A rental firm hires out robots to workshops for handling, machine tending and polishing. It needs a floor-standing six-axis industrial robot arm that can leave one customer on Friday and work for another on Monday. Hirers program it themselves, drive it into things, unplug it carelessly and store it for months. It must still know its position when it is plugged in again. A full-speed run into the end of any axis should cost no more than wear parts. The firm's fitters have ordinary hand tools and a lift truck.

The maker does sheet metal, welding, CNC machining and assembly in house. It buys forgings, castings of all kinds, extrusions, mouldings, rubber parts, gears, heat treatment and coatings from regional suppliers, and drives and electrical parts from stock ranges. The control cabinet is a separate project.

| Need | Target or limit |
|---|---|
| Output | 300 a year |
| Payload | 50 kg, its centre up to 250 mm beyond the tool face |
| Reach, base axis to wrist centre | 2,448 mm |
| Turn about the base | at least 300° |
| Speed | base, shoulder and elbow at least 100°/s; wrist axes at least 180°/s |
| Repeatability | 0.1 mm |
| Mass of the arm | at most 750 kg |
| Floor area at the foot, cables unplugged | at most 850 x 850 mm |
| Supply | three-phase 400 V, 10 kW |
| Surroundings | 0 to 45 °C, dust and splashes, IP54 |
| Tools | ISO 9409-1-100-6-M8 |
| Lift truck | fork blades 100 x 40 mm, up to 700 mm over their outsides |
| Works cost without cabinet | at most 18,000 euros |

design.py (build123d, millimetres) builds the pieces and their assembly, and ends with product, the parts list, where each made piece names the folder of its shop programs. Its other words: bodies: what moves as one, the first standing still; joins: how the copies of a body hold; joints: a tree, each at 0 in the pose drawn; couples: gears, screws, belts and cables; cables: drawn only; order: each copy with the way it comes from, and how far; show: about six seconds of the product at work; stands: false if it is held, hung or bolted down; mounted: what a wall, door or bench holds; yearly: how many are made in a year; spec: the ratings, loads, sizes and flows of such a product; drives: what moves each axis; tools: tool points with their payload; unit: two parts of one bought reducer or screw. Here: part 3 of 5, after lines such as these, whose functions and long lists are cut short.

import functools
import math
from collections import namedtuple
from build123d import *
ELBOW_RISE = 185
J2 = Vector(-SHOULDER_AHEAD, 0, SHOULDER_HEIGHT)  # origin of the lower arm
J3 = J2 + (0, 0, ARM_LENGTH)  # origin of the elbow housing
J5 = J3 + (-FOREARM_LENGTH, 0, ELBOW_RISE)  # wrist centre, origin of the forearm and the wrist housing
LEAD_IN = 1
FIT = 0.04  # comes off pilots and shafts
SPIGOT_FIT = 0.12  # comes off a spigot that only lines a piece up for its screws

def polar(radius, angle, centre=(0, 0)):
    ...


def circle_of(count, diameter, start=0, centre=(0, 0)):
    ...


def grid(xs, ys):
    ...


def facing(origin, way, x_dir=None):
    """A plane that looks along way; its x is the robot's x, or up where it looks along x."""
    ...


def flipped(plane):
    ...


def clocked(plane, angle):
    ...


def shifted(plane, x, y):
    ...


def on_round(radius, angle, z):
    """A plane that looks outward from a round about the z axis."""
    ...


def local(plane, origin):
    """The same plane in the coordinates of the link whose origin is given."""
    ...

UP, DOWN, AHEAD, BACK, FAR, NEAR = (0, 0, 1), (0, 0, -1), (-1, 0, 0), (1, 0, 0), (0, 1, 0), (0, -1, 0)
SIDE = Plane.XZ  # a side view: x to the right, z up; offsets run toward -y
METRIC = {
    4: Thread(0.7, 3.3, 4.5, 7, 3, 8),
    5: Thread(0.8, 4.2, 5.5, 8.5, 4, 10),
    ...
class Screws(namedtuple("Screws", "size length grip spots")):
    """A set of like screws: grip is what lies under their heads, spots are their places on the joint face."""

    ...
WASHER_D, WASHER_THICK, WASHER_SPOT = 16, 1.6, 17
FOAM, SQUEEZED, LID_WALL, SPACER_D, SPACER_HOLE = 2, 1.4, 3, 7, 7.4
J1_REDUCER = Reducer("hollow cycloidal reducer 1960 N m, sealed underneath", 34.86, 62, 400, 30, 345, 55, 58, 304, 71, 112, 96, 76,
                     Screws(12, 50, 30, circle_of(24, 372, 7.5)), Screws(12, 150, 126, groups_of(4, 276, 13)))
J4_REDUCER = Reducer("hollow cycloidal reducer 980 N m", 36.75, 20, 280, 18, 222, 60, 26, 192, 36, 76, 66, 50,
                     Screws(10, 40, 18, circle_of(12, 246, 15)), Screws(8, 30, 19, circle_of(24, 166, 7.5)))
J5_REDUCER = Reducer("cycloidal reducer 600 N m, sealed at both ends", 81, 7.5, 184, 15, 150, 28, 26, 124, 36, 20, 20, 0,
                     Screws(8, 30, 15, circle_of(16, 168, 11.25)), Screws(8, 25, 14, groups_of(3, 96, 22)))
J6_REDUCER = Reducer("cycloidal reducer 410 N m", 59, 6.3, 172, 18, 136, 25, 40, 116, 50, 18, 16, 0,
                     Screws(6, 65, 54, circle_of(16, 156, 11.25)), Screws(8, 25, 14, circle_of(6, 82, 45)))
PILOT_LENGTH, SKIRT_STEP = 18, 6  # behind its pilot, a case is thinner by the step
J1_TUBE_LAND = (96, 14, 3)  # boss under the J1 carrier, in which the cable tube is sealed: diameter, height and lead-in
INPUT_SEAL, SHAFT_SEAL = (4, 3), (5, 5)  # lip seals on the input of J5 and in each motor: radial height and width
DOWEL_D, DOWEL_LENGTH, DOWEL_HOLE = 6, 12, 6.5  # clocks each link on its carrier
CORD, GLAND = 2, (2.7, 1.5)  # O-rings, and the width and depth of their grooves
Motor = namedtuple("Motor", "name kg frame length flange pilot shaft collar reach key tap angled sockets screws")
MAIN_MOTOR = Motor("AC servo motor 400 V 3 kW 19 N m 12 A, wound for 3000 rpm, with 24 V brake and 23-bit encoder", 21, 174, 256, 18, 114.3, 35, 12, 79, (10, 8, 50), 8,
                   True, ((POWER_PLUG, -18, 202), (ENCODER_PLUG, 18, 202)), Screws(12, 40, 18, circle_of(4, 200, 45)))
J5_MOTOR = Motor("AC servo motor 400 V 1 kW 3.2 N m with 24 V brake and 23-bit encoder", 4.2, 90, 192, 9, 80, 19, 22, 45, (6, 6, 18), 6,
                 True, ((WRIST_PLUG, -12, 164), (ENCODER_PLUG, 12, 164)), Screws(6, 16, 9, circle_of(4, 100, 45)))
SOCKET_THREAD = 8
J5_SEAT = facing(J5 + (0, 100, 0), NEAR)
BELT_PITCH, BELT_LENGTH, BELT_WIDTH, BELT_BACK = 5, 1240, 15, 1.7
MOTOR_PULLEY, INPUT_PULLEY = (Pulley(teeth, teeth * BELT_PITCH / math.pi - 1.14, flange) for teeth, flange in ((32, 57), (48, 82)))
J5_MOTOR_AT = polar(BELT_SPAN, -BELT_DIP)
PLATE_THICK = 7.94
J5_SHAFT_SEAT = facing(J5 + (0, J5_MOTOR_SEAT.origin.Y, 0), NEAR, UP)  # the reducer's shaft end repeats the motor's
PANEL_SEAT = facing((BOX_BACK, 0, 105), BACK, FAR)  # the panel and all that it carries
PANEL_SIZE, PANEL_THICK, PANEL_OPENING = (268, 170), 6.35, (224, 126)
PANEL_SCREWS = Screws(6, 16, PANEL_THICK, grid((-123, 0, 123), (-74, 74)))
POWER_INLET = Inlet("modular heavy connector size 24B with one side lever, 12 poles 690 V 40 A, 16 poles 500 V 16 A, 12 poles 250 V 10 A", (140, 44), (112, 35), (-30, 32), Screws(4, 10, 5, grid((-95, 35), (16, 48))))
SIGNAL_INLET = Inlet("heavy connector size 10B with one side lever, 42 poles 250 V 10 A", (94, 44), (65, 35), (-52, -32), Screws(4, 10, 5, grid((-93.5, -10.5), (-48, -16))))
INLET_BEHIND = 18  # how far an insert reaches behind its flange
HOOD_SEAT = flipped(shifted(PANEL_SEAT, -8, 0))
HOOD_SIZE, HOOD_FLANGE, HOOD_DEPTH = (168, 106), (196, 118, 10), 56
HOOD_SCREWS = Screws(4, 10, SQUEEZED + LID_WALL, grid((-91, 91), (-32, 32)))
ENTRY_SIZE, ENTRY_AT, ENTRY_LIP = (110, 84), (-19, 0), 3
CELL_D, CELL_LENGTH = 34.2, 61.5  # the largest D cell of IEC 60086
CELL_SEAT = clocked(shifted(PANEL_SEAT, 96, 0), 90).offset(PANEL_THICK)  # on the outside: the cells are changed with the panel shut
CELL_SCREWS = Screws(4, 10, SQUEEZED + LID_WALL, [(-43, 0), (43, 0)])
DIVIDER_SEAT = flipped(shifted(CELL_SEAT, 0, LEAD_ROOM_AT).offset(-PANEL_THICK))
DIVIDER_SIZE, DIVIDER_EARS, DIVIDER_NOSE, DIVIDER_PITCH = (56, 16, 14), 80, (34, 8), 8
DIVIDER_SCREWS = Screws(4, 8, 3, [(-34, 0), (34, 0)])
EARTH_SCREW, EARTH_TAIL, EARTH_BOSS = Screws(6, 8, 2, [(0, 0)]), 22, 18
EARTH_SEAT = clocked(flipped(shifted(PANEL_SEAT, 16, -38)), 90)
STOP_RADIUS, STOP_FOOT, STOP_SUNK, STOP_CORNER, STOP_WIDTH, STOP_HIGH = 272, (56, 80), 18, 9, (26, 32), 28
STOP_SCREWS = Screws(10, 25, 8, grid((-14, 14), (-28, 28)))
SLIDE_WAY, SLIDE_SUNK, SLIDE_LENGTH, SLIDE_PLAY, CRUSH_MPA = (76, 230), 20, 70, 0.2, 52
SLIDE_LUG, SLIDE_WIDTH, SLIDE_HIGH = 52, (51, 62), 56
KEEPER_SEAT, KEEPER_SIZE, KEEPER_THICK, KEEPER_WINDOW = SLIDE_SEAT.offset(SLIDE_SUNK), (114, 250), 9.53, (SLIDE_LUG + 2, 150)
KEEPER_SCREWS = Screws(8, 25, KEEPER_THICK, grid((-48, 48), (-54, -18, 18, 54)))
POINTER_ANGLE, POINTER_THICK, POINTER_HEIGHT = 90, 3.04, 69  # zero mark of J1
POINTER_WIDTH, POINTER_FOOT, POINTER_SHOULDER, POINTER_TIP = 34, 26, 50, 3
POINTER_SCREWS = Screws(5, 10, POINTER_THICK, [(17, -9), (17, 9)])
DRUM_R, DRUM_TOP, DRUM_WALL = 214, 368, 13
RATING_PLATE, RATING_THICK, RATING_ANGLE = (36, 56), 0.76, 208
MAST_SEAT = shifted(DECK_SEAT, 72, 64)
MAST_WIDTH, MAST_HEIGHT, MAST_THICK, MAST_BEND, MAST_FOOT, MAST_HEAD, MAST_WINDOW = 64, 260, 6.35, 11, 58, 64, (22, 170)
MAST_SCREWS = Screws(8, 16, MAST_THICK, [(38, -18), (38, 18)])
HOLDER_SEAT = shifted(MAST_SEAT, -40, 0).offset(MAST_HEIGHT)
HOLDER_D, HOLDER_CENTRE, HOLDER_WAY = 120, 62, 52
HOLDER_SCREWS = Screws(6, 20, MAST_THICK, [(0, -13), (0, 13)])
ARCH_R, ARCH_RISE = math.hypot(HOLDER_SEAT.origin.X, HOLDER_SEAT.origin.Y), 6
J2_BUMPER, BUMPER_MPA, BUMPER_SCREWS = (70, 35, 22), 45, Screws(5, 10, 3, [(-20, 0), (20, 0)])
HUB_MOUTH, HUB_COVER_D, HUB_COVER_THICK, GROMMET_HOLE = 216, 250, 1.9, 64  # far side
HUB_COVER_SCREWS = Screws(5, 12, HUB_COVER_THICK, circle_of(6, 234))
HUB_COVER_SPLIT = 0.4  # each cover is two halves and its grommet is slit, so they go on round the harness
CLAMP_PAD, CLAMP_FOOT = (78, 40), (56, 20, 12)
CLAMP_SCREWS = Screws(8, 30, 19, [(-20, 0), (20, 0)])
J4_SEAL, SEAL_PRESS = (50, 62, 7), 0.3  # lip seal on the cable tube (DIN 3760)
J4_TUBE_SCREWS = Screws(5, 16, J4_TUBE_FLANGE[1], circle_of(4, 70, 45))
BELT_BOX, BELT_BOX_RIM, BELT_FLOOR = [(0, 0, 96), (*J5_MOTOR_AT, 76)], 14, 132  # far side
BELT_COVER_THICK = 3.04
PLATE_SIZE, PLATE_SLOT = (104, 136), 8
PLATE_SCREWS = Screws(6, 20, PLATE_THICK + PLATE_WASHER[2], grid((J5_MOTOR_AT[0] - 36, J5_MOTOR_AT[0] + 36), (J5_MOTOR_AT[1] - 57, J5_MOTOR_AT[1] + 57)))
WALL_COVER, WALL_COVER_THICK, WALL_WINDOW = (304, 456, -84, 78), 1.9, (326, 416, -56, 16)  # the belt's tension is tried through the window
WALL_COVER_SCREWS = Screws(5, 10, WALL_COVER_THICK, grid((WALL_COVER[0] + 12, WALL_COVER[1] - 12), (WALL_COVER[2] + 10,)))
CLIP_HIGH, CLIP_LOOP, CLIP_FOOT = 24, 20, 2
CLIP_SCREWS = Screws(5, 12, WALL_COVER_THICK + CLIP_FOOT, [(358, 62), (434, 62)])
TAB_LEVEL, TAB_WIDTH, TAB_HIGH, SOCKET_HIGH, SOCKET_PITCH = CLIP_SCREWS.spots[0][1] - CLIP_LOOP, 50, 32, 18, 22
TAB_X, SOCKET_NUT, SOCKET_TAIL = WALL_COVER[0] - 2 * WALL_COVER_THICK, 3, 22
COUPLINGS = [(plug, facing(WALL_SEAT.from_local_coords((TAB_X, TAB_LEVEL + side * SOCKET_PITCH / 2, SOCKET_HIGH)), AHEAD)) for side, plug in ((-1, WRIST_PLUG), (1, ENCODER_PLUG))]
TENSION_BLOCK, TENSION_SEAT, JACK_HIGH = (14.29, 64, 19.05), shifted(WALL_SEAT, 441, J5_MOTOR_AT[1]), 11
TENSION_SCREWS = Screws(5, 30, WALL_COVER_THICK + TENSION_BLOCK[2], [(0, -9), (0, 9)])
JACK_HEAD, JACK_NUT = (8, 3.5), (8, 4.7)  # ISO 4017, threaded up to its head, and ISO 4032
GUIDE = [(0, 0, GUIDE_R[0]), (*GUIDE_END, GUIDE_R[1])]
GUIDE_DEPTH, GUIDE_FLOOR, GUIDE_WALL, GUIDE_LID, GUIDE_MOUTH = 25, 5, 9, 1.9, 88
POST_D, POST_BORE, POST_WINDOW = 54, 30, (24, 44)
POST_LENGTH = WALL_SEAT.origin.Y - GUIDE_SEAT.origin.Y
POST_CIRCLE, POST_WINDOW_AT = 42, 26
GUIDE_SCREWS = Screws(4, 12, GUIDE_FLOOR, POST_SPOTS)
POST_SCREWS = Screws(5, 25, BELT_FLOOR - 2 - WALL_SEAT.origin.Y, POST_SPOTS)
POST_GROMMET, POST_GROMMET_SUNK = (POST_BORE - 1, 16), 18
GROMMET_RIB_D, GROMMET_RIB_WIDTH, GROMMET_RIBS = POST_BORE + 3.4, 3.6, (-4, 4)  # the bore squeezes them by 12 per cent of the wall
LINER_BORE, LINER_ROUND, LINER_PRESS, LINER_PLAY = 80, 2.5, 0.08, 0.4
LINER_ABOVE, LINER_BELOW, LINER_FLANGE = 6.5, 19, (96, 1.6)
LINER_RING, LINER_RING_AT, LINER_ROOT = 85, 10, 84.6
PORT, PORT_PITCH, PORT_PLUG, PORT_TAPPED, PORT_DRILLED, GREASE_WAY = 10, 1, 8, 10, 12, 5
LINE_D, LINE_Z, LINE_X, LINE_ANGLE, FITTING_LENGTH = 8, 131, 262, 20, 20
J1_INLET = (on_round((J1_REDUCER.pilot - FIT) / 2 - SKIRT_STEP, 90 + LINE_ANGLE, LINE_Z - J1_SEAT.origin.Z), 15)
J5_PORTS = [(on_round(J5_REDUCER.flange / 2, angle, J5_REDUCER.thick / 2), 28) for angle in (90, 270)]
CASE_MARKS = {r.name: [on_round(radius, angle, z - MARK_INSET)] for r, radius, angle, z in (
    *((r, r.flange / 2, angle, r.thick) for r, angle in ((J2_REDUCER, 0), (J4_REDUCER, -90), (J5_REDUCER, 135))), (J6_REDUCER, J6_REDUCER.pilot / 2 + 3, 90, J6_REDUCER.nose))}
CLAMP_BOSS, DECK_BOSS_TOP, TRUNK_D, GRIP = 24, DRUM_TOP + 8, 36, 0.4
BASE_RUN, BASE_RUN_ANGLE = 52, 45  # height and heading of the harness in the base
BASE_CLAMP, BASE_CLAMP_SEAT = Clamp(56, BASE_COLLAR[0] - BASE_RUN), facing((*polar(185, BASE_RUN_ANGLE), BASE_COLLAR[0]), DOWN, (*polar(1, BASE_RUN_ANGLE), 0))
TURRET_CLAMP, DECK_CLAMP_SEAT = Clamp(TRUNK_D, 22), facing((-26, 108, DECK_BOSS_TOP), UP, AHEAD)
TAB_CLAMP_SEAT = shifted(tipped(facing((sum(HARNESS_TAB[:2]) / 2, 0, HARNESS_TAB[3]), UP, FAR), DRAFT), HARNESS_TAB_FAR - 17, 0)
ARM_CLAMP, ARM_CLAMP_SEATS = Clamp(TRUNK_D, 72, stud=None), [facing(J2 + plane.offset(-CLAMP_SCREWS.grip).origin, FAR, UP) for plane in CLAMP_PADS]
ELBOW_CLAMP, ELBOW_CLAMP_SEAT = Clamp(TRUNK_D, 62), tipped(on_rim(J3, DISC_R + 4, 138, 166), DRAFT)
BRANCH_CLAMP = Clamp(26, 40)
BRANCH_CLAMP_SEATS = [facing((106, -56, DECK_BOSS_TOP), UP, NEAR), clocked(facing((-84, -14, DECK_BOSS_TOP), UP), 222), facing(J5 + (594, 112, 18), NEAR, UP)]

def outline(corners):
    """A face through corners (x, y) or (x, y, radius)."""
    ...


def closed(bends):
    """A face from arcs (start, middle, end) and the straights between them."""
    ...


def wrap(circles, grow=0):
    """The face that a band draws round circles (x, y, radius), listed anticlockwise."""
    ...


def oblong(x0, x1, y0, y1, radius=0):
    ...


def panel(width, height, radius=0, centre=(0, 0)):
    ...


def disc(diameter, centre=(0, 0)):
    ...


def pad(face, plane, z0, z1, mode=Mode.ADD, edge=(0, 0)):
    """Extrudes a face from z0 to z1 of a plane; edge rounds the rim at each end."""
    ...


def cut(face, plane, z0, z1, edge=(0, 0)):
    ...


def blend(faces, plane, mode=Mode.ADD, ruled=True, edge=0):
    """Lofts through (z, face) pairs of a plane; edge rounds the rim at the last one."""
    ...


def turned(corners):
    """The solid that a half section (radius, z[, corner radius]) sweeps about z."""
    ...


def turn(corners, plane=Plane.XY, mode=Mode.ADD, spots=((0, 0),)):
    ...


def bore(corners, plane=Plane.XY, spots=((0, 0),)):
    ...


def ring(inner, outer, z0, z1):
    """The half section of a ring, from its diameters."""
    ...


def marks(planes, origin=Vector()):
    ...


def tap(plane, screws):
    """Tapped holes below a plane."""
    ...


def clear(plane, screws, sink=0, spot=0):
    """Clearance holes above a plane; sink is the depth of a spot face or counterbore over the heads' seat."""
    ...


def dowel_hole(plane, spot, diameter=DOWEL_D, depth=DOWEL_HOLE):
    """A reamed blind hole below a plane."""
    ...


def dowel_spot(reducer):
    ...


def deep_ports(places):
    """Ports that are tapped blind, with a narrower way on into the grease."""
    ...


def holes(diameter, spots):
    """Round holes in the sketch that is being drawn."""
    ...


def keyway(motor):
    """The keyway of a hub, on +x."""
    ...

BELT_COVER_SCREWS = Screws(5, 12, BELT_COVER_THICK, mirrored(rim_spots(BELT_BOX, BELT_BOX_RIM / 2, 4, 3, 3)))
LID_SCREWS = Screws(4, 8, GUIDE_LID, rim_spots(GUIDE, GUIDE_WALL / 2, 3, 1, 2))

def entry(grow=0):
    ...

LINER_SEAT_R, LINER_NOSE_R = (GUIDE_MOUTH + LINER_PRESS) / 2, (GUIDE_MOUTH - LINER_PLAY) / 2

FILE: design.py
def make_guide_liner():
    """Covers the edges of both mouths and the gap between them; z = 0 lies on the tray's back."""
    inner, (flange, thick), top, end, lead = LINER_BORE / 2, LINER_FLANGE, LINER_ABOVE, -LINER_BELOW, LEAD_IN / 2
    with BuildPart() as liner:
        turn([(inner, end, LINER_ROUND), (LINER_NOSE_R - lead, end), (LINER_NOSE_R, end + lead), (LINER_NOSE_R, -thick), (flange / 2, -thick), (flange / 2, 0), (LINER_SEAT_R, 0),
              (LINER_SEAT_R, top - lead), (LINER_SEAT_R - lead, top), (inner, top, LINER_ROUND)])
        bore(ring(LINER_ROOT, flange, -LINER_RING_AT - GLAND[0] / 2, -LINER_RING_AT + GLAND[0] / 2))
    return liner.part


def post_window():
    return panel(*POST_WINDOW, POST_WINDOW[0] / 2 - 2, (0, POST_WINDOW_AT))


def make_guide_post():
    """Stands on the forearm's wall at z = 0; the cables enter by the window on +x."""
    spots = circle_of(3, POST_CIRCLE, 180)
    with BuildPart() as post:
        turn(ring(POST_BORE, POST_D, 0, POST_LENGTH))
        cut(post_window(), Plane.YZ, 0, POST_D)
        tap(flipped(Plane.XY), POST_SCREWS._replace(spots=spots))
        tap(Plane.XY.offset(POST_LENGTH), GUIDE_SCREWS._replace(spots=spots))
    return post.part


def stop_foot():
    return panel(STOP_FOOT[0] - SPIGOT_FIT, STOP_FOOT[1] - SPIGOT_FIT, STOP_CORNER)


def stop_lug(length, widths):
    """It widens outward, so that slide and dog meet flat."""
    return outline([(-length / 2, -widths[0] / 2), (length / 2, -widths[1] / 2), (length / 2, widths[1] / 2), (-length / 2, widths[0] / 2)])


def dog_lug():
    return stop_lug(STOP_FOOT[0] - SPIGOT_FIT, STOP_WIDTH)


def make_stop_block():
    with BuildPart() as block:
        pad(stop_foot(), Plane.XY, 0, STOP_SUNK)
        chamfer(block.edges().group_by(Axis.Z)[0], LEAD_IN)
        pad(dog_lug(), Plane.XY, STOP_SUNK, STOP_SUNK + STOP_HIGH)
        clear(Plane.XY, STOP_SCREWS, STOP_SUNK)
    return block.part


def slide_foot():
    return panel(SLIDE_WAY[0] - SLIDE_PLAY, SLIDE_LENGTH - SLIDE_PLAY, 2)


def make_stop_slide():
    with BuildPart() as slide:
        pad(slide_foot(), Plane.XY, 0, SLIDE_SUNK - SLIDE_PLAY)
        chamfer(slide.edges().group_by(Axis.Z)[0], LEAD_IN)
        pad(stop_lug(SLIDE_LUG, SLIDE_WIDTH), Plane.XY, SLIDE_SUNK - SLIDE_PLAY, SLIDE_HIGH)
    return slide.part


# ================================================================ sheet metal
def cover(face, thickness, screws):
    with BuildPart() as part:
        with BuildSketch():
            add(face)
            holes(METRIC[screws.size].clear, screws.spots)
        extrude(amount=thickness)
    return part.part


def make_guide_lid():
    return cover(wrap(GUIDE), GUIDE_LID, LID_SCREWS)


def make_belt_cover():
    return cover(wrap([(x, -y, r) for x, y, r in BELT_BOX]), BELT_COVER_THICK, BELT_COVER_SCREWS)


def make_hub_cover():
    with BuildPart() as half:
        with BuildSketch():
            Circle(HUB_COVER_D / 2)
            holes(GROMMET_HOLE, [(0, 0)])
            holes(METRIC[HUB_COVER_SCREWS.size].clear, HUB_COVER_SCREWS.spots)
            add(oblong(-HUB_COVER_D, HUB_COVER_SPLIT / 2, -HUB_COVER_D, HUB_COVER_D), mode=Mode.SUBTRACT)
        extrude(amount=HUB_COVER_THICK)
    return half.part


def make_stop_keeper():
    """Holds the slide and its crush blocks down in their way."""
    with BuildPart() as keeper:
        with BuildSketch():
            RectangleRounded(*KEEPER_SIZE, 8)
            RectangleRounded(*KEEPER_WINDOW, 2, mode=Mode.SUBTRACT)
            holes(METRIC[KEEPER_SCREWS.size].clear, KEEPER_SCREWS.spots)
        extrude(amount=KEEPER_THICK)
    return keeper.part


def make_rating_plate():
    with BuildPart() as plate:
        pad(panel(*RATING_PLATE, 2), Plane.XY, 0, RATING_THICK)
    return plate.part


WALL_COVER_HOLES = WALL_COVER_SCREWS.spots + CLIP_SCREWS.spots + [((TENSION_SEAT.origin - J5).X + x, J5_MOTOR_AT[1] + y) for x, y in TENSION_SCREWS.spots]
SOCKET_HOLES = [(plug.thread + 0.4, (plane.origin - J5).Z) for plug, plane in COUPLINGS]


def make_wall_cover():
    """Its tab is bent up at the front edge."""
    t, edge = WALL_COVER_THICK, WALL_COVER[0]
    with BuildPart() as part:
        with BuildSketch():
            add(oblong(*WALL_COVER, 8))
            holes(METRIC[WALL_COVER_SCREWS.size].clear, WALL_COVER_HOLES)
        extrude(amount=t)
        pad(outline([(edge + 1, 0), (edge + 1, t), (TAB_X + t, t, t), (TAB_X + t, TAB_HIGH), (TAB_X, TAB_HIGH), (TAB_X, 0, 2 * t)]), SIDE.offset(-TAB_LEVEL), -TAB_WIDTH / 2, TAB_WIDTH / 2)
        for size, level in SOCKET_HOLES:
            cut(disc(size, (level, SOCKET_HIGH)), Plane.YZ, TAB_X - 1, TAB_X + t + 1)
    return part.part


def make_motor_plate():
    """The slots let the J5 motor slide back to tension the belt."""
    slot = METRIC[PLATE_SCREWS.size].clear + 1.4
    with BuildPart() as plate:
        with BuildSketch():
            RectangleRounded(*PLATE_SIZE, 16)
            holes(J5_MOTOR.pilot + 0.6, [(0, 0)])
            holes(J5_MOTOR.screws.size, J5_MOTOR.screws.spots)
            with Locations(*[(x - J5_MOTOR_AT[0], y - J5_MOTOR_AT[1]) for x, y in PLATE_SCREWS.spots]):
                SlotCenterToCenter(PLATE_SLOT, slot, mode=Mode.SUBTRACT)
        extrude(amount=PLATE_THICK)
    return plate.part


def on_panel(plane, spot=(0, 0)):
    return tuple(PANEL_SEAT.to_local_coords(plane.from_local_coords(spot)))[:2]


PANEL_TAPS = [(screws.size, [on_panel(plane, spot) for spot in screws.spots]) for plane, screws in (
    (PANEL_SEAT, POWER_INLET.screws), (PANEL_SEAT, SIGNAL_INLET.screws), (CELL_SEAT, CELL_SCREWS), (DIVIDER_SEAT, DIVIDER_SCREWS), (EARTH_SEAT, EARTH_SCREW),
    (HOOD_SEAT, HOOD_SCREWS))]


def make_connector_panel():
    with BuildPart() as part:
        with BuildSketch():
            RectangleRounded(*PANEL_SIZE, 8)
            holes(METRIC[PANEL_SCREWS.size].clear, PANEL_SCREWS.spots)
            for inlet in (POWER_INLET, SIGNAL_INLET):
                add(panel(*inlet.body, 3, inlet.at), mode=Mode.SUBTRACT)
            add(panel(DIVIDER_NOSE[1] + 1, DIVIDER_NOSE[0] + 1, 1, on_panel(DIVIDER_SEAT)), mode=Mode.SUBTRACT)
            for size, spots in PANEL_TAPS:
                holes(size, spots)
        extrude(amount=PANEL_THICK)
    return part.part


def make_harness_mast():
    """A Z of sheet: its foot lies on the deck toward +x, its head carries the cable holder."""
    t, r = MAST_THICK, MAST_BEND
    with BuildPart() as mast:
        pad(outline([(MAST_FOOT, 0), (MAST_FOOT, t), (t, t, r), (t, MAST_HEIGHT, r + t), (-MAST_HEAD, MAST_HEIGHT), (-MAST_HEAD, MAST_HEIGHT - t), (0, MAST_HEIGHT - t, r), (0, 0, r + t)]),
            SIDE, -MAST_WIDTH / 2, MAST_WIDTH / 2)
        cut(panel(*MAST_WINDOW, 8, (0, MAST_HEIGHT / 2)), Plane.YZ, -1, t + 1)
        clear(Plane.XY, MAST_SCREWS)
        clear(flipped(local(HOLDER_SEAT, MAST_SEAT.origin)), HOLDER_SCREWS)
    return mast.part


def make_zero_pointer():
    t, r = POINTER_THICK, POINTER_THICK
    with BuildPart() as pointer:
        pad(outline([(POINTER_FOOT, 0), (POINTER_FOOT, t), (t, t, r), (t, POINTER_HEIGHT), (0, POINTER_HEIGHT), (0, 0, r + t)]), SIDE, -POINTER_WIDTH / 2, POINTER_WIDTH / 2)
        for side in (-1, 1):
            cut(outline([(side * POINTER_TIP / 2, POINTER_HEIGHT), (side * POINTER_WIDTH / 2, POINTER_SHOULDER), (side * POINTER_WIDTH / 2, POINTER_HEIGHT)]), Plane.YZ, -1, t + 1)
        clear(Plane.XY, POINTER_SCREWS)
    return pointer.part


# ================================================================ bought units
def once(function):
    """Builds each size of a bought part once."""
    shapes = {}
    return functools.wraps(function)(lambda *sizes: shapes[key] if (key := repr(sizes)) in shapes else shapes.setdefault(key, function(*sizes)))


def solid_ring(inner, outer, z0, z1):
    return turned(ring(inner, outer, z0, z1))


@once
def make_screw(size, length):
    """ISO 4762."""
    thread = METRIC[size]
    with BuildPart() as screw:
        turn([(0, -length), (size / 2 - 0.5, -length), (size / 2, 0.5 - length), (size / 2, 0), (thread.head / 2, 0), (thread.head / 2, 0.9 * size), (thread.head / 2 - 0.08 * size, size), (0, size)])
        hex_socket(thread.key, size, 0.55 * size)
    return screw.part


@once
def make_washer_screw(size, length):
    """A socket screw with a captive washer, whose underside is z = 0."""
    with BuildPart() as screw:
        with Locations((0, 0, WASHER_THICK)):
            add(make_screw(size, length))
        turn(ring(0, WASHER_D, 0, WASHER_THICK))
    return screw.part


def hexagon(across):
    return outline(circle_of(6, across / math.cos(math.radians(30))))


@once
def make_nut(size, across, thick):
    with BuildPart() as nut:
        pad(hexagon(across), Plane.XY, 0, thick)
        bore(ring(0, size, 0, thick))
    return nut.part


@once
def make_jack_screw(size, length):
    """ISO 4017."""
    with BuildPart() as screw:
        turn([(0, -length), (size / 2 - 0.5, -length), (size / 2, 0.5 - length), (size / 2, 0), (0, 0)])
        pad(hexagon(JACK_HEAD[0]), Plane.XY, 0, JACK_HEAD[1])
    return screw.part


def hex_socket(key, top, depth):
    cut(hexagon(key), Plane.XY, top - depth, top)


@once
def make_button_screw(size, length):
    """ISO 7380."""
    head, high, key = {4: (7.6, 2.2, 2.5), 5: (9.5, 2.75, 3), 6: (10.5, 3.3, 4), 8: (14, 4.4, 5)}[size]
    with BuildPart() as screw:
        turn([(0, -length), (size / 2 - 0.5, -length), (size / 2, 0.5 - length), (size / 2, 0), (head / 2, 0), (head / 2, 0.2 * high), (0.4 * head, 0.7 * high), (0.25 * head, high), (0, high)])
        hex_socket(key, high, 0.6 * high)
    return screw.part


@once
def make_port_plug():
    """DIN 906; its taper is drawn plain"""
    with BuildPart() as plug:
        turn([(0, -PORT_PLUG), (PORT / 2 - 0.6, -PORT_PLUG), (PORT / 2, 0.6 - PORT_PLUG), (PORT / 2, 0), (0, 0)])
        hex_socket(5, 0, 4)
    return plug.part


def make_vent():
    """Lets air out from under its cap. Its ball and spring are left out"""
    with BuildPart() as vent:
        turn([(0, 1 - PORT_PLUG), (PORT / 2, 1 - PORT_PLUG), (PORT / 2, 6), (6, 6), (6, 9, 1), (0, 9)])
        pad(hexagon(13), Plane.XY, 0, 5)
        bore(ring(0, GREASE_WAY, -PORT_PLUG, 4))
    return vent.part


@once
def make_fitting():
    """Takes the grease line, pushed in."""
    with BuildPart() as fitting:
        turn([(0, 1 - PORT_PLUG), (PORT / 2, 1 - PORT_PLUG), (PORT / 2, 0), (LINE_D / 2 + 2, 0), (LINE_D / 2 + 2, FITTING_LENGTH), (0, FITTING_LENGTH)])
        pad(hexagon(13), Plane.XY, 0, 6)
        bore([(0, -PORT_PLUG), (GREASE_WAY / 2, -PORT_PLUG), (GREASE_WAY / 2, 4), (LINE_D / 2, 4), (LINE_D / 2, FITTING_LENGTH), (0, FITTING_LENGTH)])
    return fitting.part


def lip_ring(shaft, rim, wet, dry):
    """A lip seal between two radii, from the grease at wet to the air at dry. Its lip is drawn as it is moulded, a little smaller than the shaft."""
    way, lip = math.copysign(1, dry - wet), shaft - 0.12 * (rim - shaft)
    return turned([(lip, wet + 0.8 * way), (shaft + 0.6, wet), (shaft + 1.2, dry - 1.2 * way), (rim - 1, dry - 1.2 * way), (rim - 1, wet), (rim, wet), (rim, dry), (shaft + 0.3, dry)])


@once
def make_dowel():
    """ISO 2338."""
    r = DOWEL_D / 2
    return turned([(0, 0), (r - 0.6, 0), (r, 0.6), (r, DOWEL_LENGTH - 0.6), (r - 0.6, DOWEL_LENGTH), (0, DOWEL_LENGTH)])


@once
def make_o_ring(bore_d):
    with BuildPart() as o_ring:
        Torus((bore_d + CORD) / 2, CORD / 2)
    return o_ring.part


def gland(plane, bore_d):
    """The groove of an O-ring, below a plane."""
    bore(ring(bore_d + CORD - GLAND[0], bore_d + CORD + GLAND[0], -GLAND[1], 0), plane)


def ring_on(unit):
    """The bore of the O-ring that lies round a motor's pilot, or in a reducer's groove."""
    return math.ceil(unit.pilot + (0 if isinstance(unit, Motor) else 3))


def ring_on_tube(reducer):
    return round(reducer.tube - 2 * GLAND[1])


J1_CARRIER_RING = 252


# ---------------------------------------------------------------- motors
def motor_levels(m):
    """Where the front bearing, stator, brake, rear bearing and encoder begin and end."""
    wide = round(0.09 * m.frame)
    marks = [round(share * m.length) for share in (0.13, 0.6, 0.63, 0.77, 0.79, 0.9)]
    return (3, 3 + wide), tuple(marks[:2]), tuple(marks[2:4]), (marks[4], marks[4] + wide), (marks[5], m.length)


def journal(m):
    return m.shaft + 6


def shaft_seal(m):
    return journal(m) / 2, journal(m) / 2 + SHAFT_SEAL[0], -4, SHAFT_SEAL[1] - 4


def sockets(m):
    """Each socket's plug and the plane of its shoulder; an angled socket looks toward the flange."""
    side = 0.475 * m.frame
    if m.angled:
        return [(plug, facing((side + plug.d / 2 + 6, across, along), DOWN)) for plug, across, along in m.sockets]
    return [(plug, facing((side + 1, across, along), BACK)) for plug, across, along in m.sockets]


@once
def make_motor_case(m):
    frame, body, joint, end = m.frame, 0.95 * m.frame, round(0.86 * m.length), m.length - 0.1 * m.frame
    front, stator, brake, rear, encoder = motor_levels(m)
    with BuildPart() as case:
        for z0, z1, across in ((m.flange, joint, body), (joint, joint + 1.5, body - 2), (joint + 1.5, end, body)):
            with BuildSketch(Plane.XY.offset(z0)):
                add(outline([corner for k in range(4) for corner in ((*polar(across * 0.6, 90 * k - 33.6), frame / 30), (*polar(across * 0.6, 90 * k + 33.6), frame / 30))]))
                holes(1.45 * METRIC[m.screws.size].head, m.screws.spots)
            extrude(amount=z1 - z0)
        pad(panel(frame, frame, frame / 10), Plane.XY, 0, m.flange)
        turn([(0, -4), ((m.pilot - FIT) / 2 - 0.5, -4), ((m.pilot - FIT) / 2, -3.5), ((m.pilot - FIT) / 2, 0), (0, 0)])
        # end shield, encoder cap and the bosses of the tie bolts
        turn([(0, end), (0.465 * frame, end), (0.465 * frame, m.length, frame / 30), (0.3 * frame, m.length), (0.28 * frame, m.length + 0.07 * frame, frame / 40), (0, m.length + 0.07 * frame)])
        boss = 0.045 * frame
        turn([(0, end), (boss, end), (boss, m.length + 0.03 * frame), (0.6 * boss, m.length + 0.12 * frame, boss / 3), (0, m.length + 0.12 * frame)], spots=circle_of(8, 0.85 * frame, 22.5))
        for plug, plane in sockets(m):
            if m.angled:
                pad(oblong(-plug.d / 2 - 8, plug.d / 2, -plug.d / 2, plug.d / 2, plug.d / 4), plane, -plug.d, 0)
            else:
                turn(ring(0, plug.d, -3, 0), plane)
            turn(ring(0, plug.thread, 0, SOCKET_THREAD), plane)
        clear(Plane.XY, m.screws)
        if m.frame == MAIN_MOTOR.frame:  # holes for lifting eyes
            for angle, spots in ((180, grid((joint + 12,), (-40, 40))), (90, grid((60, joint - 12), (0,))), (270, grid((60, joint - 12), (0,)))):
                bore(ring(0, 8, -10, 2), on_round(body / 2, angle, 0), spots)
        way, race, (_, rim, wet, dry) = journal(m) / 2 + 0.1, 0.21 * frame, shaft_seal(m)
        bore([(0, wet), (rim, wet), (rim, dry), (way, dry), (way, front[0]), (race, front[0]), (race, front[1]), (race - 2, front[1]), (race - 2, stator[0]), (0.4 * frame, stator[0]), (0.4 * frame, stator[1]),
              (0.35 * frame, stator[1]), (0.35 * frame, brake[1]), (race - 2, brake[1]), (race - 2, rear[0]), (race, rear[0]), (race, rear[1]), (way, rear[1]), (way, encoder[0]),
              (0.24 * frame, encoder[0]), (0.24 * frame, encoder[1] + 3), (0, encoder[1] + 3)])
    return case.part


def key_slot(m):
    """The key's plane, on the floor of its seat."""
    return facing((m.shaft / 2 - {6: 3.5, 10: 5}[m.key[0]], 0, -(m.collar + m.reach) / 2), BACK)


def end_tap(m):
    return Screws(m.tap, 2.5 * m.tap, 0, [(0, 0)])


def shaft_end(m):
    """A keyed and tapped shaft end, from z = -collar down."""
    r = (m.shaft - FIT / 2) / 2
    turn([(0, -m.reach), (r - LEAD_IN, -m.reach), (r, LEAD_IN - m.reach), (r, -m.collar), (0, -m.collar)])
    cut(panel(m.key[2], m.key[0], m.key[0] / 2 - 0.1), key_slot(m), 0, m.key[1])
    tap(flipped(Plane.XY.offset(-m.reach)), end_tap(m))


@once
def make_motor_rotor(m):
    front, stator, _, rear, encoder = motor_levels(m)
    way, core = journal(m) / 2, 0.25 * m.frame - 1
    with BuildPart() as rotor:
        shaft_end(m)
        turn([(0, -m.collar), (way, -m.collar), (way, front[1]), (way + 2, front[1]), (way + 2, stator[0] + 8), (core, stator[0] + 8), (core, stator[1] - 8), (way + 2, stator[1] - 8),
              (way + 2, rear[0]), (way, rear[0]), (way, rear[1]), (4, rear[1]), (4, encoder[0] + 8), (0, encoder[0] + 8)])
    return rotor.part


@once
def make_motor_stator(m):
    return solid_ring(0.5 * m.frame, 0.8 * m.frame, *motor_levels(m)[1])


@once
def make_motor_brake(m):
    return solid_ring(journal(m) + 4.4, 0.7 * m.frame, *motor_levels(m)[2])


@once
def make_motor_seal(m):
    return lip_ring(*shaft_seal(m))


@once
def make_motor_bearing(m):
    z0, z1 = motor_levels(m)[0]
    return solid_ring(journal(m) + FIT, 0.42 * m.frame, 0, z1 - z0)


@once
def make_encoder(m):
    z0, z1 = motor_levels(m)[4]
    return solid_ring(8.2, 0.42 * m.frame, z0, z1 - 3)


@once
def make_encoder_board(m):
    top = motor_levels(m)[4][1] - 3
    with BuildPart() as board:
        turn(ring(0, 0.42 * m.frame, top, top + 1.6))
        pad(panel(10, 10), Plane.XY, top + 1.6, top + 3)
    return board.part


@once
def make_key(m):
    """DIN 6885 A."""
    with BuildPart() as key:
        pad(panel(m.key[2], m.key[0] - FIT / 2, m.key[0] / 2 - 0.1), Plane.XY, 0, m.key[1])
    return key.part


@once
def make_plug(plug):
    r, (nut, top) = plug.d / 2, (SOCKET_THREAD + 2, plug.outlet + plug.d / 2 - 1) if plug.outlet else (0.45 * plug.length, plug.length)
    with BuildPart() as part:
        turn([(plug.thread / 2, 0), (r, 0), (r, nut), (r - 1.5, nut), (r - 1.5, 0.8 * top), (r - 3, top), (0, top), (0, SOCKET_THREAD + 1), (plug.thread / 2, SOCKET_THREAD + 1)])
        if plug.outlet:
            turn([(0, 0), (r - 2.5, 0), (r - 2.5, 0.8 * plug.length), (r - 4, plug.length), (0, plug.length)], facing((0, 0, plug.outlet), FAR))
    return part.part


@once
def make_panel_socket(plug):
    """Its flange lies behind the tab, and its nut on z = 0."""
    r, thread_r, back, top = plug.d / 2, plug.thread / 2, -WALL_COVER_THICK, SOCKET_NUT + SOCKET_THREAD
    return turned([(0, -SOCKET_TAIL), (r - 3, -SOCKET_TAIL), (r - 1.5, back - 3), (r, back - 3), (r, back), (thread_r, back), (thread_r, top), (0, top)])


# ---------------------------------------------------------------- reducers
def reducer_levels(r):
    """Where the spur stage, the rear bearing, the two discs, the front bearing and the lip seal begin and end."""
    z, levels = 5 - r.back, []
    for share in (0.1, 0.12, 0.33, 0.12):
        levels.append((z, z + round(share * (r.back + r.nose))))
        z = levels[-1][1] + 1.5
    return (*levels, (r.nose - 5, r.nose - 1))


def race(r):
    """The outside of the main bearings."""
    return r.carrier + max(6, round(0.6 * (r.pilot - 12 - r.carrier)))


def crank_sizes(r):
    """The radius of the crankshafts' circle, and the diameters of their spur gears, journals and eccentrics."""
    spur = round(0.46 * r.carrier - r.sun / 2)
    return (r.sun + spur) / 2 + 0.5, spur, round(0.11 * r.carrier), round(0.16 * r.carrier)


def pillars(r):
    return [(x, y) for x, y in r.out_screws.spots if 25 < math.degrees(math.atan2(y, x)) % 120 < 95]


def rear_seal(r):
    """Where the seal begins and ends that shuts J1 off from the base, and J5 from the belt."""
    return (5 - r.back, 1 - r.back) if r in (J1_REDUCER, J5_REDUCER) else None


def grease_ways(r):
    """Holes between the crankshafts of a hollow reducer, whose middle is taken up by its input."""
    return circle_of(3, r.shank + 38, 60) if r.tube else []

def carrier_port(r):
    """In the output's face: in its middle, or beside the cable tube."""
    return shifted(Plane.XY.offset(r.out), *(grease_ways(r) or [(0, 0)])[0]), r.out - reducer_levels(r)[3][0]


def case_ports(r):
    return [J1_INLET] if r is J1_REDUCER else J5_PORTS if r is J5_REDUCER else []


def carries_input(r):
    """Whether the input runs in the reducer's own bearings, and not on a motor's shaft."""
    return bool(r.tube) or r is J5_REDUCER


@once
def make_reducer_case(r):
    _, rear, discs, front, seal = reducer_levels(r)
    pilot, gap, seat_r, nose = (r.pilot - FIT) / 2, r.carrier / 2 + 1, race(r) / 2, r.pilot / 2 + (3 if r is J6_REDUCER else 0)
    with BuildPart() as case:
        turn([(gap, -r.back), (pilot - SKIRT_STEP, -r.back), (pilot - SKIRT_STEP, -PILOT_LENGTH), (pilot - LEAD_IN, -PILOT_LENGTH), (pilot, LEAD_IN - PILOT_LENGTH), (pilot, 0), (r.flange / 2, 0),
              (r.flange / 2, r.thick - 0.6), (r.flange / 2 - 0.6, r.thick), (nose, r.thick), (nose, r.nose - 1), (nose - 1, r.nose), (gap, r.nose),
              (gap, seal[1]), (seat_r, seal[1]), (seat_r, seal[0]), (gap, seal[0]), (gap, front[1]), (seat_r, front[1]), (seat_r, front[0]), (seat_r - 1, front[0]),
              (seat_r - 1, rear[1]), (seat_r, rear[1]), (seat_r, rear[0]), (gap, rear[0])])
        clear(Plane.XY, r.case_screws._replace(grip=r.thick))
        if r is not J5_REDUCER:
            gland(flipped(Plane.XY), ring_on(r))
        if rear_seal(r):
            bore(ring(0, race(r), *rear_seal(r)))
        deep_ports(case_ports(r))
        marks(CASE_MARKS.get(r.name, []))
    return case.part


@once
def make_reducer_carrier(r):
    spur, rear, discs, front, _ = reducer_levels(r)
    circle, wheel, pin, _ = crank_sizes(r)
    outer, back, cranks = (r.carrier - FIT) / 2, -r.back, circle_of(3, 2 * circle)
    with BuildPart() as carrier:
        turn([(0, back), (outer, back), (outer, rear[0]), (outer - 3, rear[0]), (outer - 3, rear[1]), (0, rear[1])])
        turn(ring(0, r.out_screws.size + 6, rear[1], front[0]), spots=pillars(r))
        turn([(0, front[0]), (outer - 3, front[0]), (outer - 3, front[1]), (outer, front[1]), (outer, r.out - LEAD_IN), (outer - LEAD_IN, r.out), (0, r.out)])
        bore(ring(0, wheel + 1, spur[0] - 1, spur[1] + 1), spots=cranks)
        bore(ring(0, pin, spur[0], front[1] - 2), spots=cranks)
        bore(ring(0, r.sun + 3, spur[0] - 1 if carries_input(r) else back, spur[1] + 1))
        bore(ring(0, r.shank + 1, spur[0] if r is J1_REDUCER else back, r.out if r is J1_REDUCER else front[1] + 2))
        if r is J1_REDUCER:
            (boss, high, lead), tube = J1_TUBE_LAND, r.tube / 2 + 0.1
            turn(ring(0, boss, back - high, back))
            bore([(0, back - high), (tube, back - high), (tube, spur[0] - 1 - lead), (tube + lead / 3, spur[0] - 1), (0, spur[0] - 1)])
            for angle in (0, 120, 240):
                cut(oblong(circle, outer + 1, -10, 10), clocked(Plane.XY, angle), spur[0] + 1, spur[1])
            bore(ring(0, 2 * GREASE_WAY, spur[0] - 1, r.out), spots=grease_ways(r))
        elif r is J4_REDUCER:
            tube = r.tube / 2 + 0.1
            bore([(0, back), (tube, back), (tube, r.out - 3), (tube + 1, r.out), (0, r.out)])
            bore(ring(0, 2 * GREASE_WAY, back, rear[1]), spots=grease_ways(r))
        if r is J5_REDUCER:
            bore(ring(0, r.shank + 2 * INPUT_SEAL[0], back, back + INPUT_SEAL[1]))
        elif r is not J1_REDUCER:
            deep_ports([carrier_port(r)])
        if carries_input(r):
            for z0, z1 in (rear, front):
                bore(ring(0, r.shank + 12, z0 + 0.5, z1 - 0.5))
        face = Plane.XY.offset(r.out)
        if r is J1_REDUCER:
            clear(Plane.XY.offset(back), r.out_screws)
            gland(face, J1_CARRIER_RING)
        else:
            tap(face, r.out_screws)
        if r is J4_REDUCER:
            tap(face, J4_TUBE_SCREWS)
        dowel_hole(face, dowel_spot(r))
    return carrier.part


@once
def make_main_bearing(r):
    z0, z1 = reducer_levels(r)[1]
    return solid_ring(r.carrier - 6, race(r), 0, z1 - z0)


@once
def make_input_bearing(r):
    z0, z1 = reducer_levels(r)[1]
    return solid_ring(r.shank + FIT, r.shank + 12, 0.5, z1 - z0 - 0.5)


@once
def make_output_seal(r):
    return lip_ring(r.carrier / 2, race(r) / 2, *reducer_levels(r)[4])


@once
def make_rear_seal(r):
    return lip_ring(r.carrier / 2, race(r) / 2, *rear_seal(r))


def make_input_seal(r):
    return lip_ring(r.shank / 2, r.shank / 2 + INPUT_SEAL[0], INPUT_SEAL[1] - r.back, -r.back)


def disc_width(r):
    z0, z1 = reducer_levels(r)[2]
    return (z1 - z0 - 1) / 2


@once
def make_cycloid_disc(r):
    """39 lobes, drawn clear of the ring of pins"""
    circle, _, _, eccentric = crank_sizes(r)
    rim, lobes, depth = race(r) / 2 - 1.5, 39, r.carrier / 90
    with BuildPart() as part:
        with BuildSketch():
            add(closed([tuple(polar(rim - depth * abs(t), 360 * (k + t / 2) / lobes) for t in (-1, 0, 1)) for k in range(lobes)]))
            holes(r.shank + 4, [(0, 0)])
            holes(eccentric, circle_of(3, 2 * circle))
            holes(r.out_screws.size + 8, pillars(r))
            if r.tube:
                holes(2 * GREASE_WAY, grease_ways(r))
        extrude(amount=disc_width(r))
    return part.part


@once
def make_crankshaft(r):
    spur, _, discs, front, _ = reducer_levels(r)
    _, wheel, pin, eccentric = crank_sizes(r)
    return turned([(0, spur[0]), (wheel / 2, spur[0]), (wheel / 2, spur[1]), (pin / 2, spur[1]), (pin / 2, discs[0]), (eccentric / 2, discs[0]), (eccentric / 2, discs[1]),
                   (pin / 2, discs[1]), (pin / 2, front[1] - 2), (0, front[1] - 2)])


def sun_profile(r, inner):
    """Turns the half section of an input that runs in the reducer's bearings, from its sun gear to the front bearing."""
    spur, rear, _, front, _ = reducer_levels(r)
    shank = r.shank / 2
    turn([(inner, spur[0]), (max(r.sun / 2, shank + 0.6), spur[0]), (max(r.sun / 2, shank + 0.6), spur[1]), (shank, spur[1]), (shank, rear[1] - 0.5), (shank + 1.5, rear[1] - 0.5),
          (shank + 1.5, front[0] + 0.5), (shank, front[0] + 0.5), (shank, front[1]), (inner, front[1])])


@once
def make_input_sleeve(r, stage, wheel_z):
    """The hollow sun of J1 and J4, with the flange for the centre gear at wheel_z."""
    inner, way = r.tube / 2 + 2, math.copysign(1, wheel_z)
    face = Plane.XY.offset(wheel_z) if way > 0 else flipped(Plane.XY.offset(wheel_z))
    start = reducer_levels(r)[3][1] if way > 0 else reducer_levels(r)[0][0]
    with BuildPart() as sleeve:
        sun_profile(r, inner)
        pilot, length = (stage.pilot - FIT) / 2, abs(wheel_z - start)
        turn([(inner, -length), (r.shank / 2, -length), (r.shank / 2, -20), (stage.flange / 2, -20), (stage.flange / 2, 0), (pilot, 0), (pilot, 7), (pilot - LEAD_IN, 8), (inner, 8)], face)
        tap(face, stage.screws)
    return sleeve.part


@once
def make_input_shaft(r, m):
    """The sun of J5 on its pulley shaft; built like the motor's rotor, with z = 0 level with the motor's flange."""
    shift = J5_SHAFT_SEAT.origin.Y - J5_SEAT.origin.Y
    with BuildPart() as sun:
        sun_profile(r, 0)
        turn([(0, -m.collar - shift), (journal(m) / 2, -m.collar - shift), (journal(m) / 2, -r.back - 0.5), (r.shank / 2, -r.back - 0.5), (r.shank / 2, reducer_levels(r)[0][0]), (0, reducer_levels(r)[0][0])])
    with BuildPart() as shaft:
        shaft_end(m)
        with Locations((0, 0, shift)):
            add(sun.part)
    return shaft.part


def input_tip(r, gap):
    """Where an input gear ends, in its motor's z; gap lies between the motor's flange and the reducer's seat."""
    return -gap - reducer_levels(r)[0][1]


@once
def make_input_gear(r, m, gap):
    """Sold with the reducer, bored and keyed for the motor's shaft."""
    spur = reducer_levels(r)[0]
    tip, hub, foot = input_tip(r, gap), m.shaft / 2 + 7, -m.reach - 6
    with BuildPart() as part:
        turn([(METRIC[m.tap].clear / 2, tip), (r.sun / 2, tip), (r.sun / 2, -gap - spur[0]), (r.shank / 2, -gap - spur[0]), (r.shank / 2, foot), (hub, foot), (hub, -m.collar - 1),
              (m.shaft / 2, -m.collar - 1), (m.shaft / 2, -m.reach), (METRIC[m.tap].clear / 2, -m.reach)])
        cut(keyway(m), Plane.XY, -m.reach, -m.collar)
    return part.part


# ---------------------------------------------------------------- fittings
def make_belt():
    """Drawn by its back, on the pulleys' tips."""
    wheels = [(0, 0, INPUT_PULLEY.d / 2), (*J5_MOTOR_AT, MOTOR_PULLEY.d / 2)]
    with BuildPart() as belt:
        pad(wrap(wheels, BELT_BACK), Plane.XY, 0, BELT_WIDTH)
        cut(wrap(wheels), Plane.XY, 0, BELT_WIDTH)
    return belt.part


def make_lip_seal():
    shaft, outside, wide = J4_SEAL[0], J4_SEAL[1] + SEAL_PRESS, J4_SEAL[2]
    return turned([(shaft / 2 - FIT / 2, -wide), (shaft / 2 + 1.5, -wide), (shaft / 2 + 2.5, -2), (outside / 2 - 1.5, -2), (outside / 2 - 1.5, -wide), (outside / 2, -wide), (outside / 2, 0), (shaft / 2 + 1, 0), (shaft / 2 - FIT / 2, -wide + 3)])


@once
def make_bumper():
    """Aluminium honeycomb in a painted skin, bonded to a steel plate under the screws' heads; drawn as one"""
    with BuildPart() as bumper:
        pad(panel(*J2_BUMPER[:2], 3), Plane.XY, 0, J2_BUMPER[2], edge=(0, 1))
        clear(Plane.XY, BUMPER_SCREWS, J2_BUMPER[2])
    return bumper.part


@once
def make_crush_block():
    """Aluminium honeycomb with its cells along y, drawn solid"""
    half, near, far = (SLIDE_WAY[0] - SLIDE_PLAY) / 2, SLIDE_LENGTH / 2, SLIDE_WAY[1] / 2
    with BuildPart() as block:
        pad(outline([(-half, near), (half, near), (half, far, STOP_CORNER), (-half, far, STOP_CORNER)]), Plane.XY, 0, SLIDE_SUNK - SLIDE_PLAY)
    return block.part


@once
def make_grommet():
    r, t = GROMMET_HOLE / 2, HUB_COVER_THICK
    with BuildPart() as grommet:
        turn([(r - 5, -3, 1), (r + 2, -3, 1), (r + 2, 0), (r, 0), (r, t), (r + 5, t), (r + 5, t + 4, 2), (r - 5, t + 4, 2)])
        cut(oblong(0, GROMMET_HOLE, -HUB_COVER_SPLIT / 2, HUB_COVER_SPLIT / 2), Plane.XY, -4, t + 5)
    return grommet.part


def make_backup_divider():
    with BuildPart() as divider:
        pad(panel(DIVIDER_EARS, DIVIDER_SIZE[1], 3), Plane.XY, 0, DIVIDER_SCREWS.grip)
        pad(panel(*DIVIDER_SIZE[:2], 1), Plane.XY, 0, DIVIDER_SIZE[2])
        pad(panel(*DIVIDER_NOSE, 1), Plane.XY, -PANEL_THICK - 2, 0)
        clear(Plane.XY, DIVIDER_SCREWS)
    return divider.part


@once
def make_inlet(inlet):
    """A bulkhead housing with its insert; its lever is drawn shut."""
    (width, height), thick, side = inlet.body, inlet.screws.grip, math.copysign(1, inlet.at[1])
    with BuildPart() as part:
        pad(panel(*inlet.flange, 4, inlet.at), Plane.XY, 0, thick)
        pad(panel(width + 6, height + 4, 5, inlet.at), Plane.XY, thick, 29)
        cut(panel(width, height - 2, 3, inlet.at), Plane.XY, 14, 29)
        pad(panel(width - 2, height - 2, 3, inlet.at), Plane.XY, -INLET_BEHIND, 0)
        inner, outer, bar = width / 2 + 3, width / 2 + 5, height / 2 + 7
        lever = [(-outer, -4), (-inner, -4), (-inner, bar), (inner, bar), (inner, -4), (outer, -4), (outer, bar + 4, 3), (-outer, bar + 4, 3)]
        pad(outline(lever), clocked(shifted(Plane.XY, *inlet.at), 90 - 90 * side), 16, 26)
        clear(Plane.XY, inlet.screws)
    return part.part


@once
def make_cell():
    return turned([(0, -CELL_LENGTH / 2), (CELL_D / 2, -CELL_LENGTH / 2, 1.5), (CELL_D / 2, CELL_LENGTH / 2, 1.5), (0, CELL_LENGTH / 2)])


@once
def make_earth_lug():
    with BuildPart() as lug:
        pad(wrap([(0, 0, 7), (4 - EARTH_TAIL, 0, 4)]), Plane.XY, 0, EARTH_SCREW.grip)
        cut(disc(METRIC[EARTH_SCREW.size].clear), Plane.XY, 0, EARTH_SCREW.grip)
    return lug.part


@once
def make_cable_clip():
    """A loop clip; its screw is at the origin, and the cables run along x."""
    near, far = -8, -8 - CLIP_LOOP - 2 * CLIP_FOOT
    with BuildPart() as clip:
        pad(oblong(-7, 7, near - 2, 7, 2), Plane.XY, 0, CLIP_FOOT)
        pad(oblong(far, near, 0, CLIP_HIGH, 5), Plane.YZ, -7, 7)
        pad(oblong(near - 6, near, 0, CLIP_FOOT), Plane.YZ, -7, 7)
        cut(oblong(far + CLIP_FOOT, near - CLIP_FOOT, CLIP_FOOT, CLIP_HIGH - CLIP_FOOT, 3), Plane.YZ, -7, 7)
        clear(Plane.XY, CLIP_SCREWS._replace(spots=[(0, 0)], grip=CLIP_FOOT))
    return clip.part


CLAMP_FOOT_SPOTS = [(y, x) for x, y in CLAMP_SCREWS.spots]


@once
def make_harness_clamp(clamp):
    """A band on a stand-off, with the harness along x. The band opens on a hinge and is drawn as one ring"""
    band = Plane.YZ.shift_origin((0, 0, clamp.high))
    with BuildPart() as part:
        pad(outline(circle_of(6, clamp.wide - 1)), Plane.XY, 0, clamp.high)
        if clamp.stud:
            turn(ring(0, clamp.stud.size, -clamp.stud.length, 0))
        else:
            pad(panel(CLAMP_FOOT[1], CLAMP_FOOT[0], 4), Plane.XY, 0, CLAMP_FOOT[2])
            bore(ring(0, CLAMP_SCREWS.size, 0, CLAMP_FOOT[2]), spots=CLAMP_FOOT_SPOTS)
        pad(disc(clamp.bore + 2 * clamp.band), band, -clamp.wide / 2, clamp.wide / 2)
        cut(disc(clamp.bore), band, -clamp.wide, clamp.wide)
    return part.part


@once
def make_insert(diameter, length, ways):
    """Each way is a cable's diameter and place. The slits from the ways to the rim are left out"""
    with BuildPart() as insert:
        with BuildSketch():
            Circle(diameter / 2)
            for d, place in ways:
                holes(d - GRIP, [place])
        extrude(amount=length / 2, both=True)
    return insert.part


def make_post_grommet():
    """Its two ribs seal in the post's bore, drawn as they are moulded."""
    with BuildPart() as grommet:
        add(make_insert(*POST_GROMMET, POST_WAYS))
        root, half = POST_GROMMET[0] / 2 - 1, GROMMET_RIB_WIDTH / 2
        for z in GROMMET_RIBS:
            turn([(root, z - half), (GROMMET_RIB_D / 2, z - half + 1, 0.5), (GROMMET_RIB_D / 2, z + half - 1, 0.5), (root, z + half)])
    return grommet.part


def make_entry_plate():
    """Its groove grips the rim of the hood's window. The slits to its ways are left out"""
    inside, outside = HOOD_DEPTH - LID_WALL, HOOD_DEPTH
    with BuildPart() as plate:
        pad(entry(), Plane.XY, inside, outside)
        blend([(inside, entry(ENTRY_LIP / 2)), (inside - ENTRY_LIP, entry())], Plane.XY)
        pad(entry(ENTRY_LIP), Plane.XY, outside, outside + ENTRY_LIP)
        for d, spot in ENTRIES:
            cut(disc(d - GRIP, tuple(HOOD_SEAT.to_local_coords(PANEL_SEAT.from_local_coords(spot)))[:2]), Plane.XY, inside - ENTRY_LIP, outside + ENTRY_LIP)
    return plate.part


def make_cable_holder():
    """Grips the harness at the top of its arch. Its two shells are drawn as one with their seam"""
    r, across = HOLDER_D / 2, Vector(HOLDER_SEAT.origin.Y, -HOLDER_SEAT.origin.X, 0).normalized()
    with BuildPart() as holder:
        with Locations((0, 0, HOLDER_CENTRE)):
            Sphere(r)
        turn([(0, 0), (22, 0), (22, 12), (0, 12)])
        with Locations(Plane((0, 0, ARCH_RISE), z_dir=across)):
            Torus(ARCH_R, HOLDER_WAY / 2, mode=Mode.SUBTRACT)
        cut(disc(BASE_CLAMP.bore), Plane((0, 0, ARCH_RISE + ARCH_R), z_dir=across.cross(Vector(UP))), -BASE_CLAMP.wide / 2, BASE_CLAMP.wide / 2)  # seat of its insert
        bore(ring(HOLDER_D - 3, HOLDER_D + 2, -0.75, 0.75), Plane.XY.offset(HOLDER_CENTRE))
        tap(flipped(Plane.XY), HOLDER_SCREWS)
    return holder.part


# ================================================================ harness
def bundle(corners, place, rise=3):
    """The corners of one cable that lies in a bundle; place is how far it lies off the middle on the way to the corner whose number is rise."""
    points = [Vector(point) for _, point, _ in corners]
    ways = [(b - a).normalized() for a, b in zip(points, points[1:])]
    bends = list(zip([ways[0], *ways], [*ways, ways[-1]]))
    past = lambda offset, mitre: offset - mitre * (2 * offset.dot(mitre))
    offset = Vector(place)
    for before, after in reversed(bends[:rise]):
        offset = past(offset, (before + after).normalized())
    out = []
    for (body, _, radius), point, (before, after) in zip(corners, points, bends):
        mitre, inward = (before + after).normalized(), after - before * after.dot(before)
        nearer = offset.dot(inward.normalized()) if inward.length > 1e-6 else 0
        out.append((body, point + offset - before * (offset.dot(mitre) / before.dot(mitre)), radius - nearer))
        offset = past(offset, mitre)
    return out


def square_to(corners, point):
    """The plane across a bundle where it passes a point, with the x and y of its cables' places."""
    points = [Vector(corner) for _, corner, _ in corners]
    k = min(range(len(points) - 1), key=lambda k: (points[k] - point).length + (points[k + 1] - point).length - (points[k + 1] - points[k]).length)
    way, offset = (points[k + 1] - points[k]).normalized(), bundle(corners, (1, 0))[k][1] - points[k]
    return Plane(point, x_dir=offset - way * offset.dot(way), z_dir=way)


def lay(diameter, corners, finish="black rubber"):
    """A cable through corners (body, point, bend radius), as the ends and middles of its bends."""
    points = [Vector(point) for _, point, _ in corners]
    ways = [(b - a).normalized() for a, b in zip(points, points[1:])]
    spans = [(b - a).length for a, b in zip(points, points[1:])]
    turns = [0, *(math.tan(math.radians(a.get_angle(b)) / 2) for a, b in zip(ways, ways[1:])), 0]
    through = [(corners[0][0], points[0], ways[0])]
    for k in range(1, len(points) - 1):
        body, before, after = corners[k][0], ways[k - 1], ways[k]
        if turns[k] < 0.02:
            through.append((body, points[k], after))
            continue
        radius = min(corners[k][2], 0.98 * spans[k - 1] / (turns[k - 1] + turns[k]), 0.98 * spans[k] / (turns[k] + turns[k + 1]))
        reach, middle = radius * turns[k], points[k] + (after - before).normalized() * (radius * (math.hypot(1, turns[k]) - 1))
        for spot in ((points[k] - before * reach, before), (middle, (before + after).normalized()), (points[k] + after * reach, after)):
            if (spot[0] - through[-1][1]).length > diameter:
                through.append((body, *spot))
    through.append((corners[-1][0], points[-1], ways[-1]))
    return {"d": diameter, "finish": finish, "through": [[body, [round(v, 2) for v in point], [round(v, 3) for v in way]] for body, point, way in through]}


def in_clamp(clamp, plane, along, across=0, up=0):
    return plane.from_local_coords((along, across, clamp.high + up))


ARCH_TOP = HOLDER_SEAT.origin.Z + ARCH_RISE + ARCH_R
ARCH_FOOT = (2 * HOLDER_SEAT.origin.X, 2 * HOLDER_SEAT.origin.Y)
SERVICE_LOOP, FAN_X = polar(340, BASE_RUN_ANGLE), 214  # its slack lets the panel be wired outside the base; the cables leave the hood straight
TAB_RUN, LOOP_Y = TAB_CLAMP_SEAT.origin.X, (400, 450)  # x of the harness over the drum's edge, and how far its loops stand out at J2 and J3
# Torsion cable for 360 degrees a metre, in a braided sleeve that is not drawn
# Every cable rises straight through J1 to the holder, and branches off only behind it. Between the clamps it twists 260 degrees a metre in J1 and J4, and 150 in J2 and J3
IN_BASE = [("base", (SERVICE_LOOP[0], 56, BASE_RUN), 40), ("base", (*SERVICE_LOOP, BASE_RUN), 60), ("base", (0, 0, BASE_RUN), 64)]
ON_TURRET = [("turret", point, radius) for point, radius in (
    ((0, 0, ARCH_TOP), 100), ((*ARCH_FOOT, ARCH_TOP), 100), ((*ARCH_FOOT, ARCH_TOP - 110), 60), ((*ARCH_FOOT, ARCH_TOP - 210), 100),
    (in_clamp(TURRET_CLAMP, DECK_CLAMP_SEAT, -72), 56), (in_clamp(TURRET_CLAMP, DECK_CLAMP_SEAT, DECK_CLAMP_SEAT.origin.X - TAB_RUN), 56),
    ((TAB_RUN, 206, DRUM_TOP + 18), 56), (in_clamp(TURRET_CLAMP, TAB_CLAMP_SEAT, -30), 56), (in_clamp(TURRET_CLAMP, TAB_CLAMP_SEAT, LOOP_Y[0] - TAB_CLAMP_SEAT.origin.Y), 80), (J2 + (0, LOOP_Y[0], 0), 62))]
IN_ARM = [("lower arm", point, radius) for point, radius in (
    (in_clamp(ARM_CLAMP, ARM_CLAMP_SEATS[0], J2.Z - ARM_CLAMP_SEATS[0].origin.Z), 62), (in_clamp(ARM_CLAMP, ARM_CLAMP_SEATS[0], 200), 300),
    (in_clamp(ARM_CLAMP, ARM_CLAMP_SEATS[1], -60), 300), (in_clamp(ARM_CLAMP, ARM_CLAMP_SEATS[1], 24), 80), (J3 + (0, 286, -110), 120), (J3 + (0, 288, 0), 56))]
OVER_ELBOW = [("elbow", point, radius) for point, radius in (
    (J3 + (0, LOOP_Y[1], 0), 90), (in_clamp(ELBOW_CLAMP, ELBOW_CLAMP_SEAT, LOOP_Y[1] - ELBOW_CLAMP_SEAT.origin.Y), 90), (in_clamp(ELBOW_CLAMP, ELBOW_CLAMP_SEAT, -32), 54))]
INTO_J4 = [("elbow", J3 + (-94, 76, ELBOW_RISE - 8), 50), ("elbow", J3 + (-94, 0, ELBOW_RISE), 44), ("elbow", J3 + (-160, 0, ELBOW_RISE), 0)]
TRUNK = IN_BASE + ON_TURRET + IN_ARM + OVER_ELBOW + INTO_J4
AT_DECK, AT_J2, AT_ELBOW = len(IN_BASE) + 3, len(IN_BASE + ON_TURRET), len(TRUNK) - len(INTO_J4)  # how many corners of the trunk a cable shares before it branches off
FOREARM_TURN = BRANCH_CLAMP_SEATS[2].origin.X - J5.X
IN_FOREARM = [("forearm", point, 28) for point in (
    J5 + (FOREARM_TURN + 60, 0, 0), J5 + (FOREARM_TURN, 0, 0), *(in_clamp(BRANCH_CLAMP, BRANCH_CLAMP_SEATS[2], along) for along in (-50, 38)), in_clamp(BRANCH_CLAMP, BRANCH_CLAMP_SEATS[2], 38, 40))]
CABLE_SIZES = [(12, 6), (12, 6), (12, 6), (9, 6), (7, 6), (7, 6)]
CABLE_PLACES = [((13, 13.5), (18.5, 1.5)), ((-5.5, 16.5), (-13.5, 8.5)), ((-6, -6.5), (4, -11.5)), ((-5, 5), (3, 11.5)), ((4, -4), (11, -3.5)), ((4, 4), (11, 3.5))]
ARM_EARTH_PLACE, FOREARM_EARTH_PLACE, EARTH_D, LEAD_D = (-12, 1), (11, -10), 4, 1.6
BRANCH_RUNS, BRANCH_LEVELS = ((-150, 20), (-146, 56)), (3.5, -6.5)  # the straights through the clamps of J1 and J2, and how high power and encoder cable lie there
FOREARM_PLACES, FOREARM_EARTH_WAY = {5: ((-4, -4), (4, -4)), 6: ((-4, 4), (4, 4))}, (10, 0)
# The J6 leads are 600 V cores for continuous flexing: six for power, brake and earth, and three screened pairs for the encoder.
# Each lot lies in a sleeve that is not drawn
WRIST_CORES, WRIST_LEAD_D, WRIST_LEAD_APART, POST_APART = [(1.8, circle_of(6, 3.7)), (2.4, circle_of(3, 2.9))], 5.5, 3.2, 4
EARTH_PINS = {link: (POWER_INLET.at[0] + 51, POWER_INLET.at[1] + 6 * k) for k, link in enumerate(("panel", "forearm", "lower arm", "base"), -2)}
INLET_BACK = PANEL_THICK - INLET_BEHIND


def plug_tip(plug, plane):
    return plane.from_local_coords((0, plug.length, plug.outlet) if plug.outlet else (0, 0, plug.length))


def motor_plugs(axis):
    plane, motor = MOTORS[axis]
    return [(plug, Plane(plane.location * socket.location)) for plug, socket in sockets(motor)]


def contact(k, axis):
    """Where a motor's power cable (k = 0) or encoder cable leaves its connector."""
    inlet, pitch = ((POWER_INLET, 16), (SIGNAL_INLET, 9))[k]
    return inlet.at[0] + (axis - 3.5) * pitch, inlet.at[1]
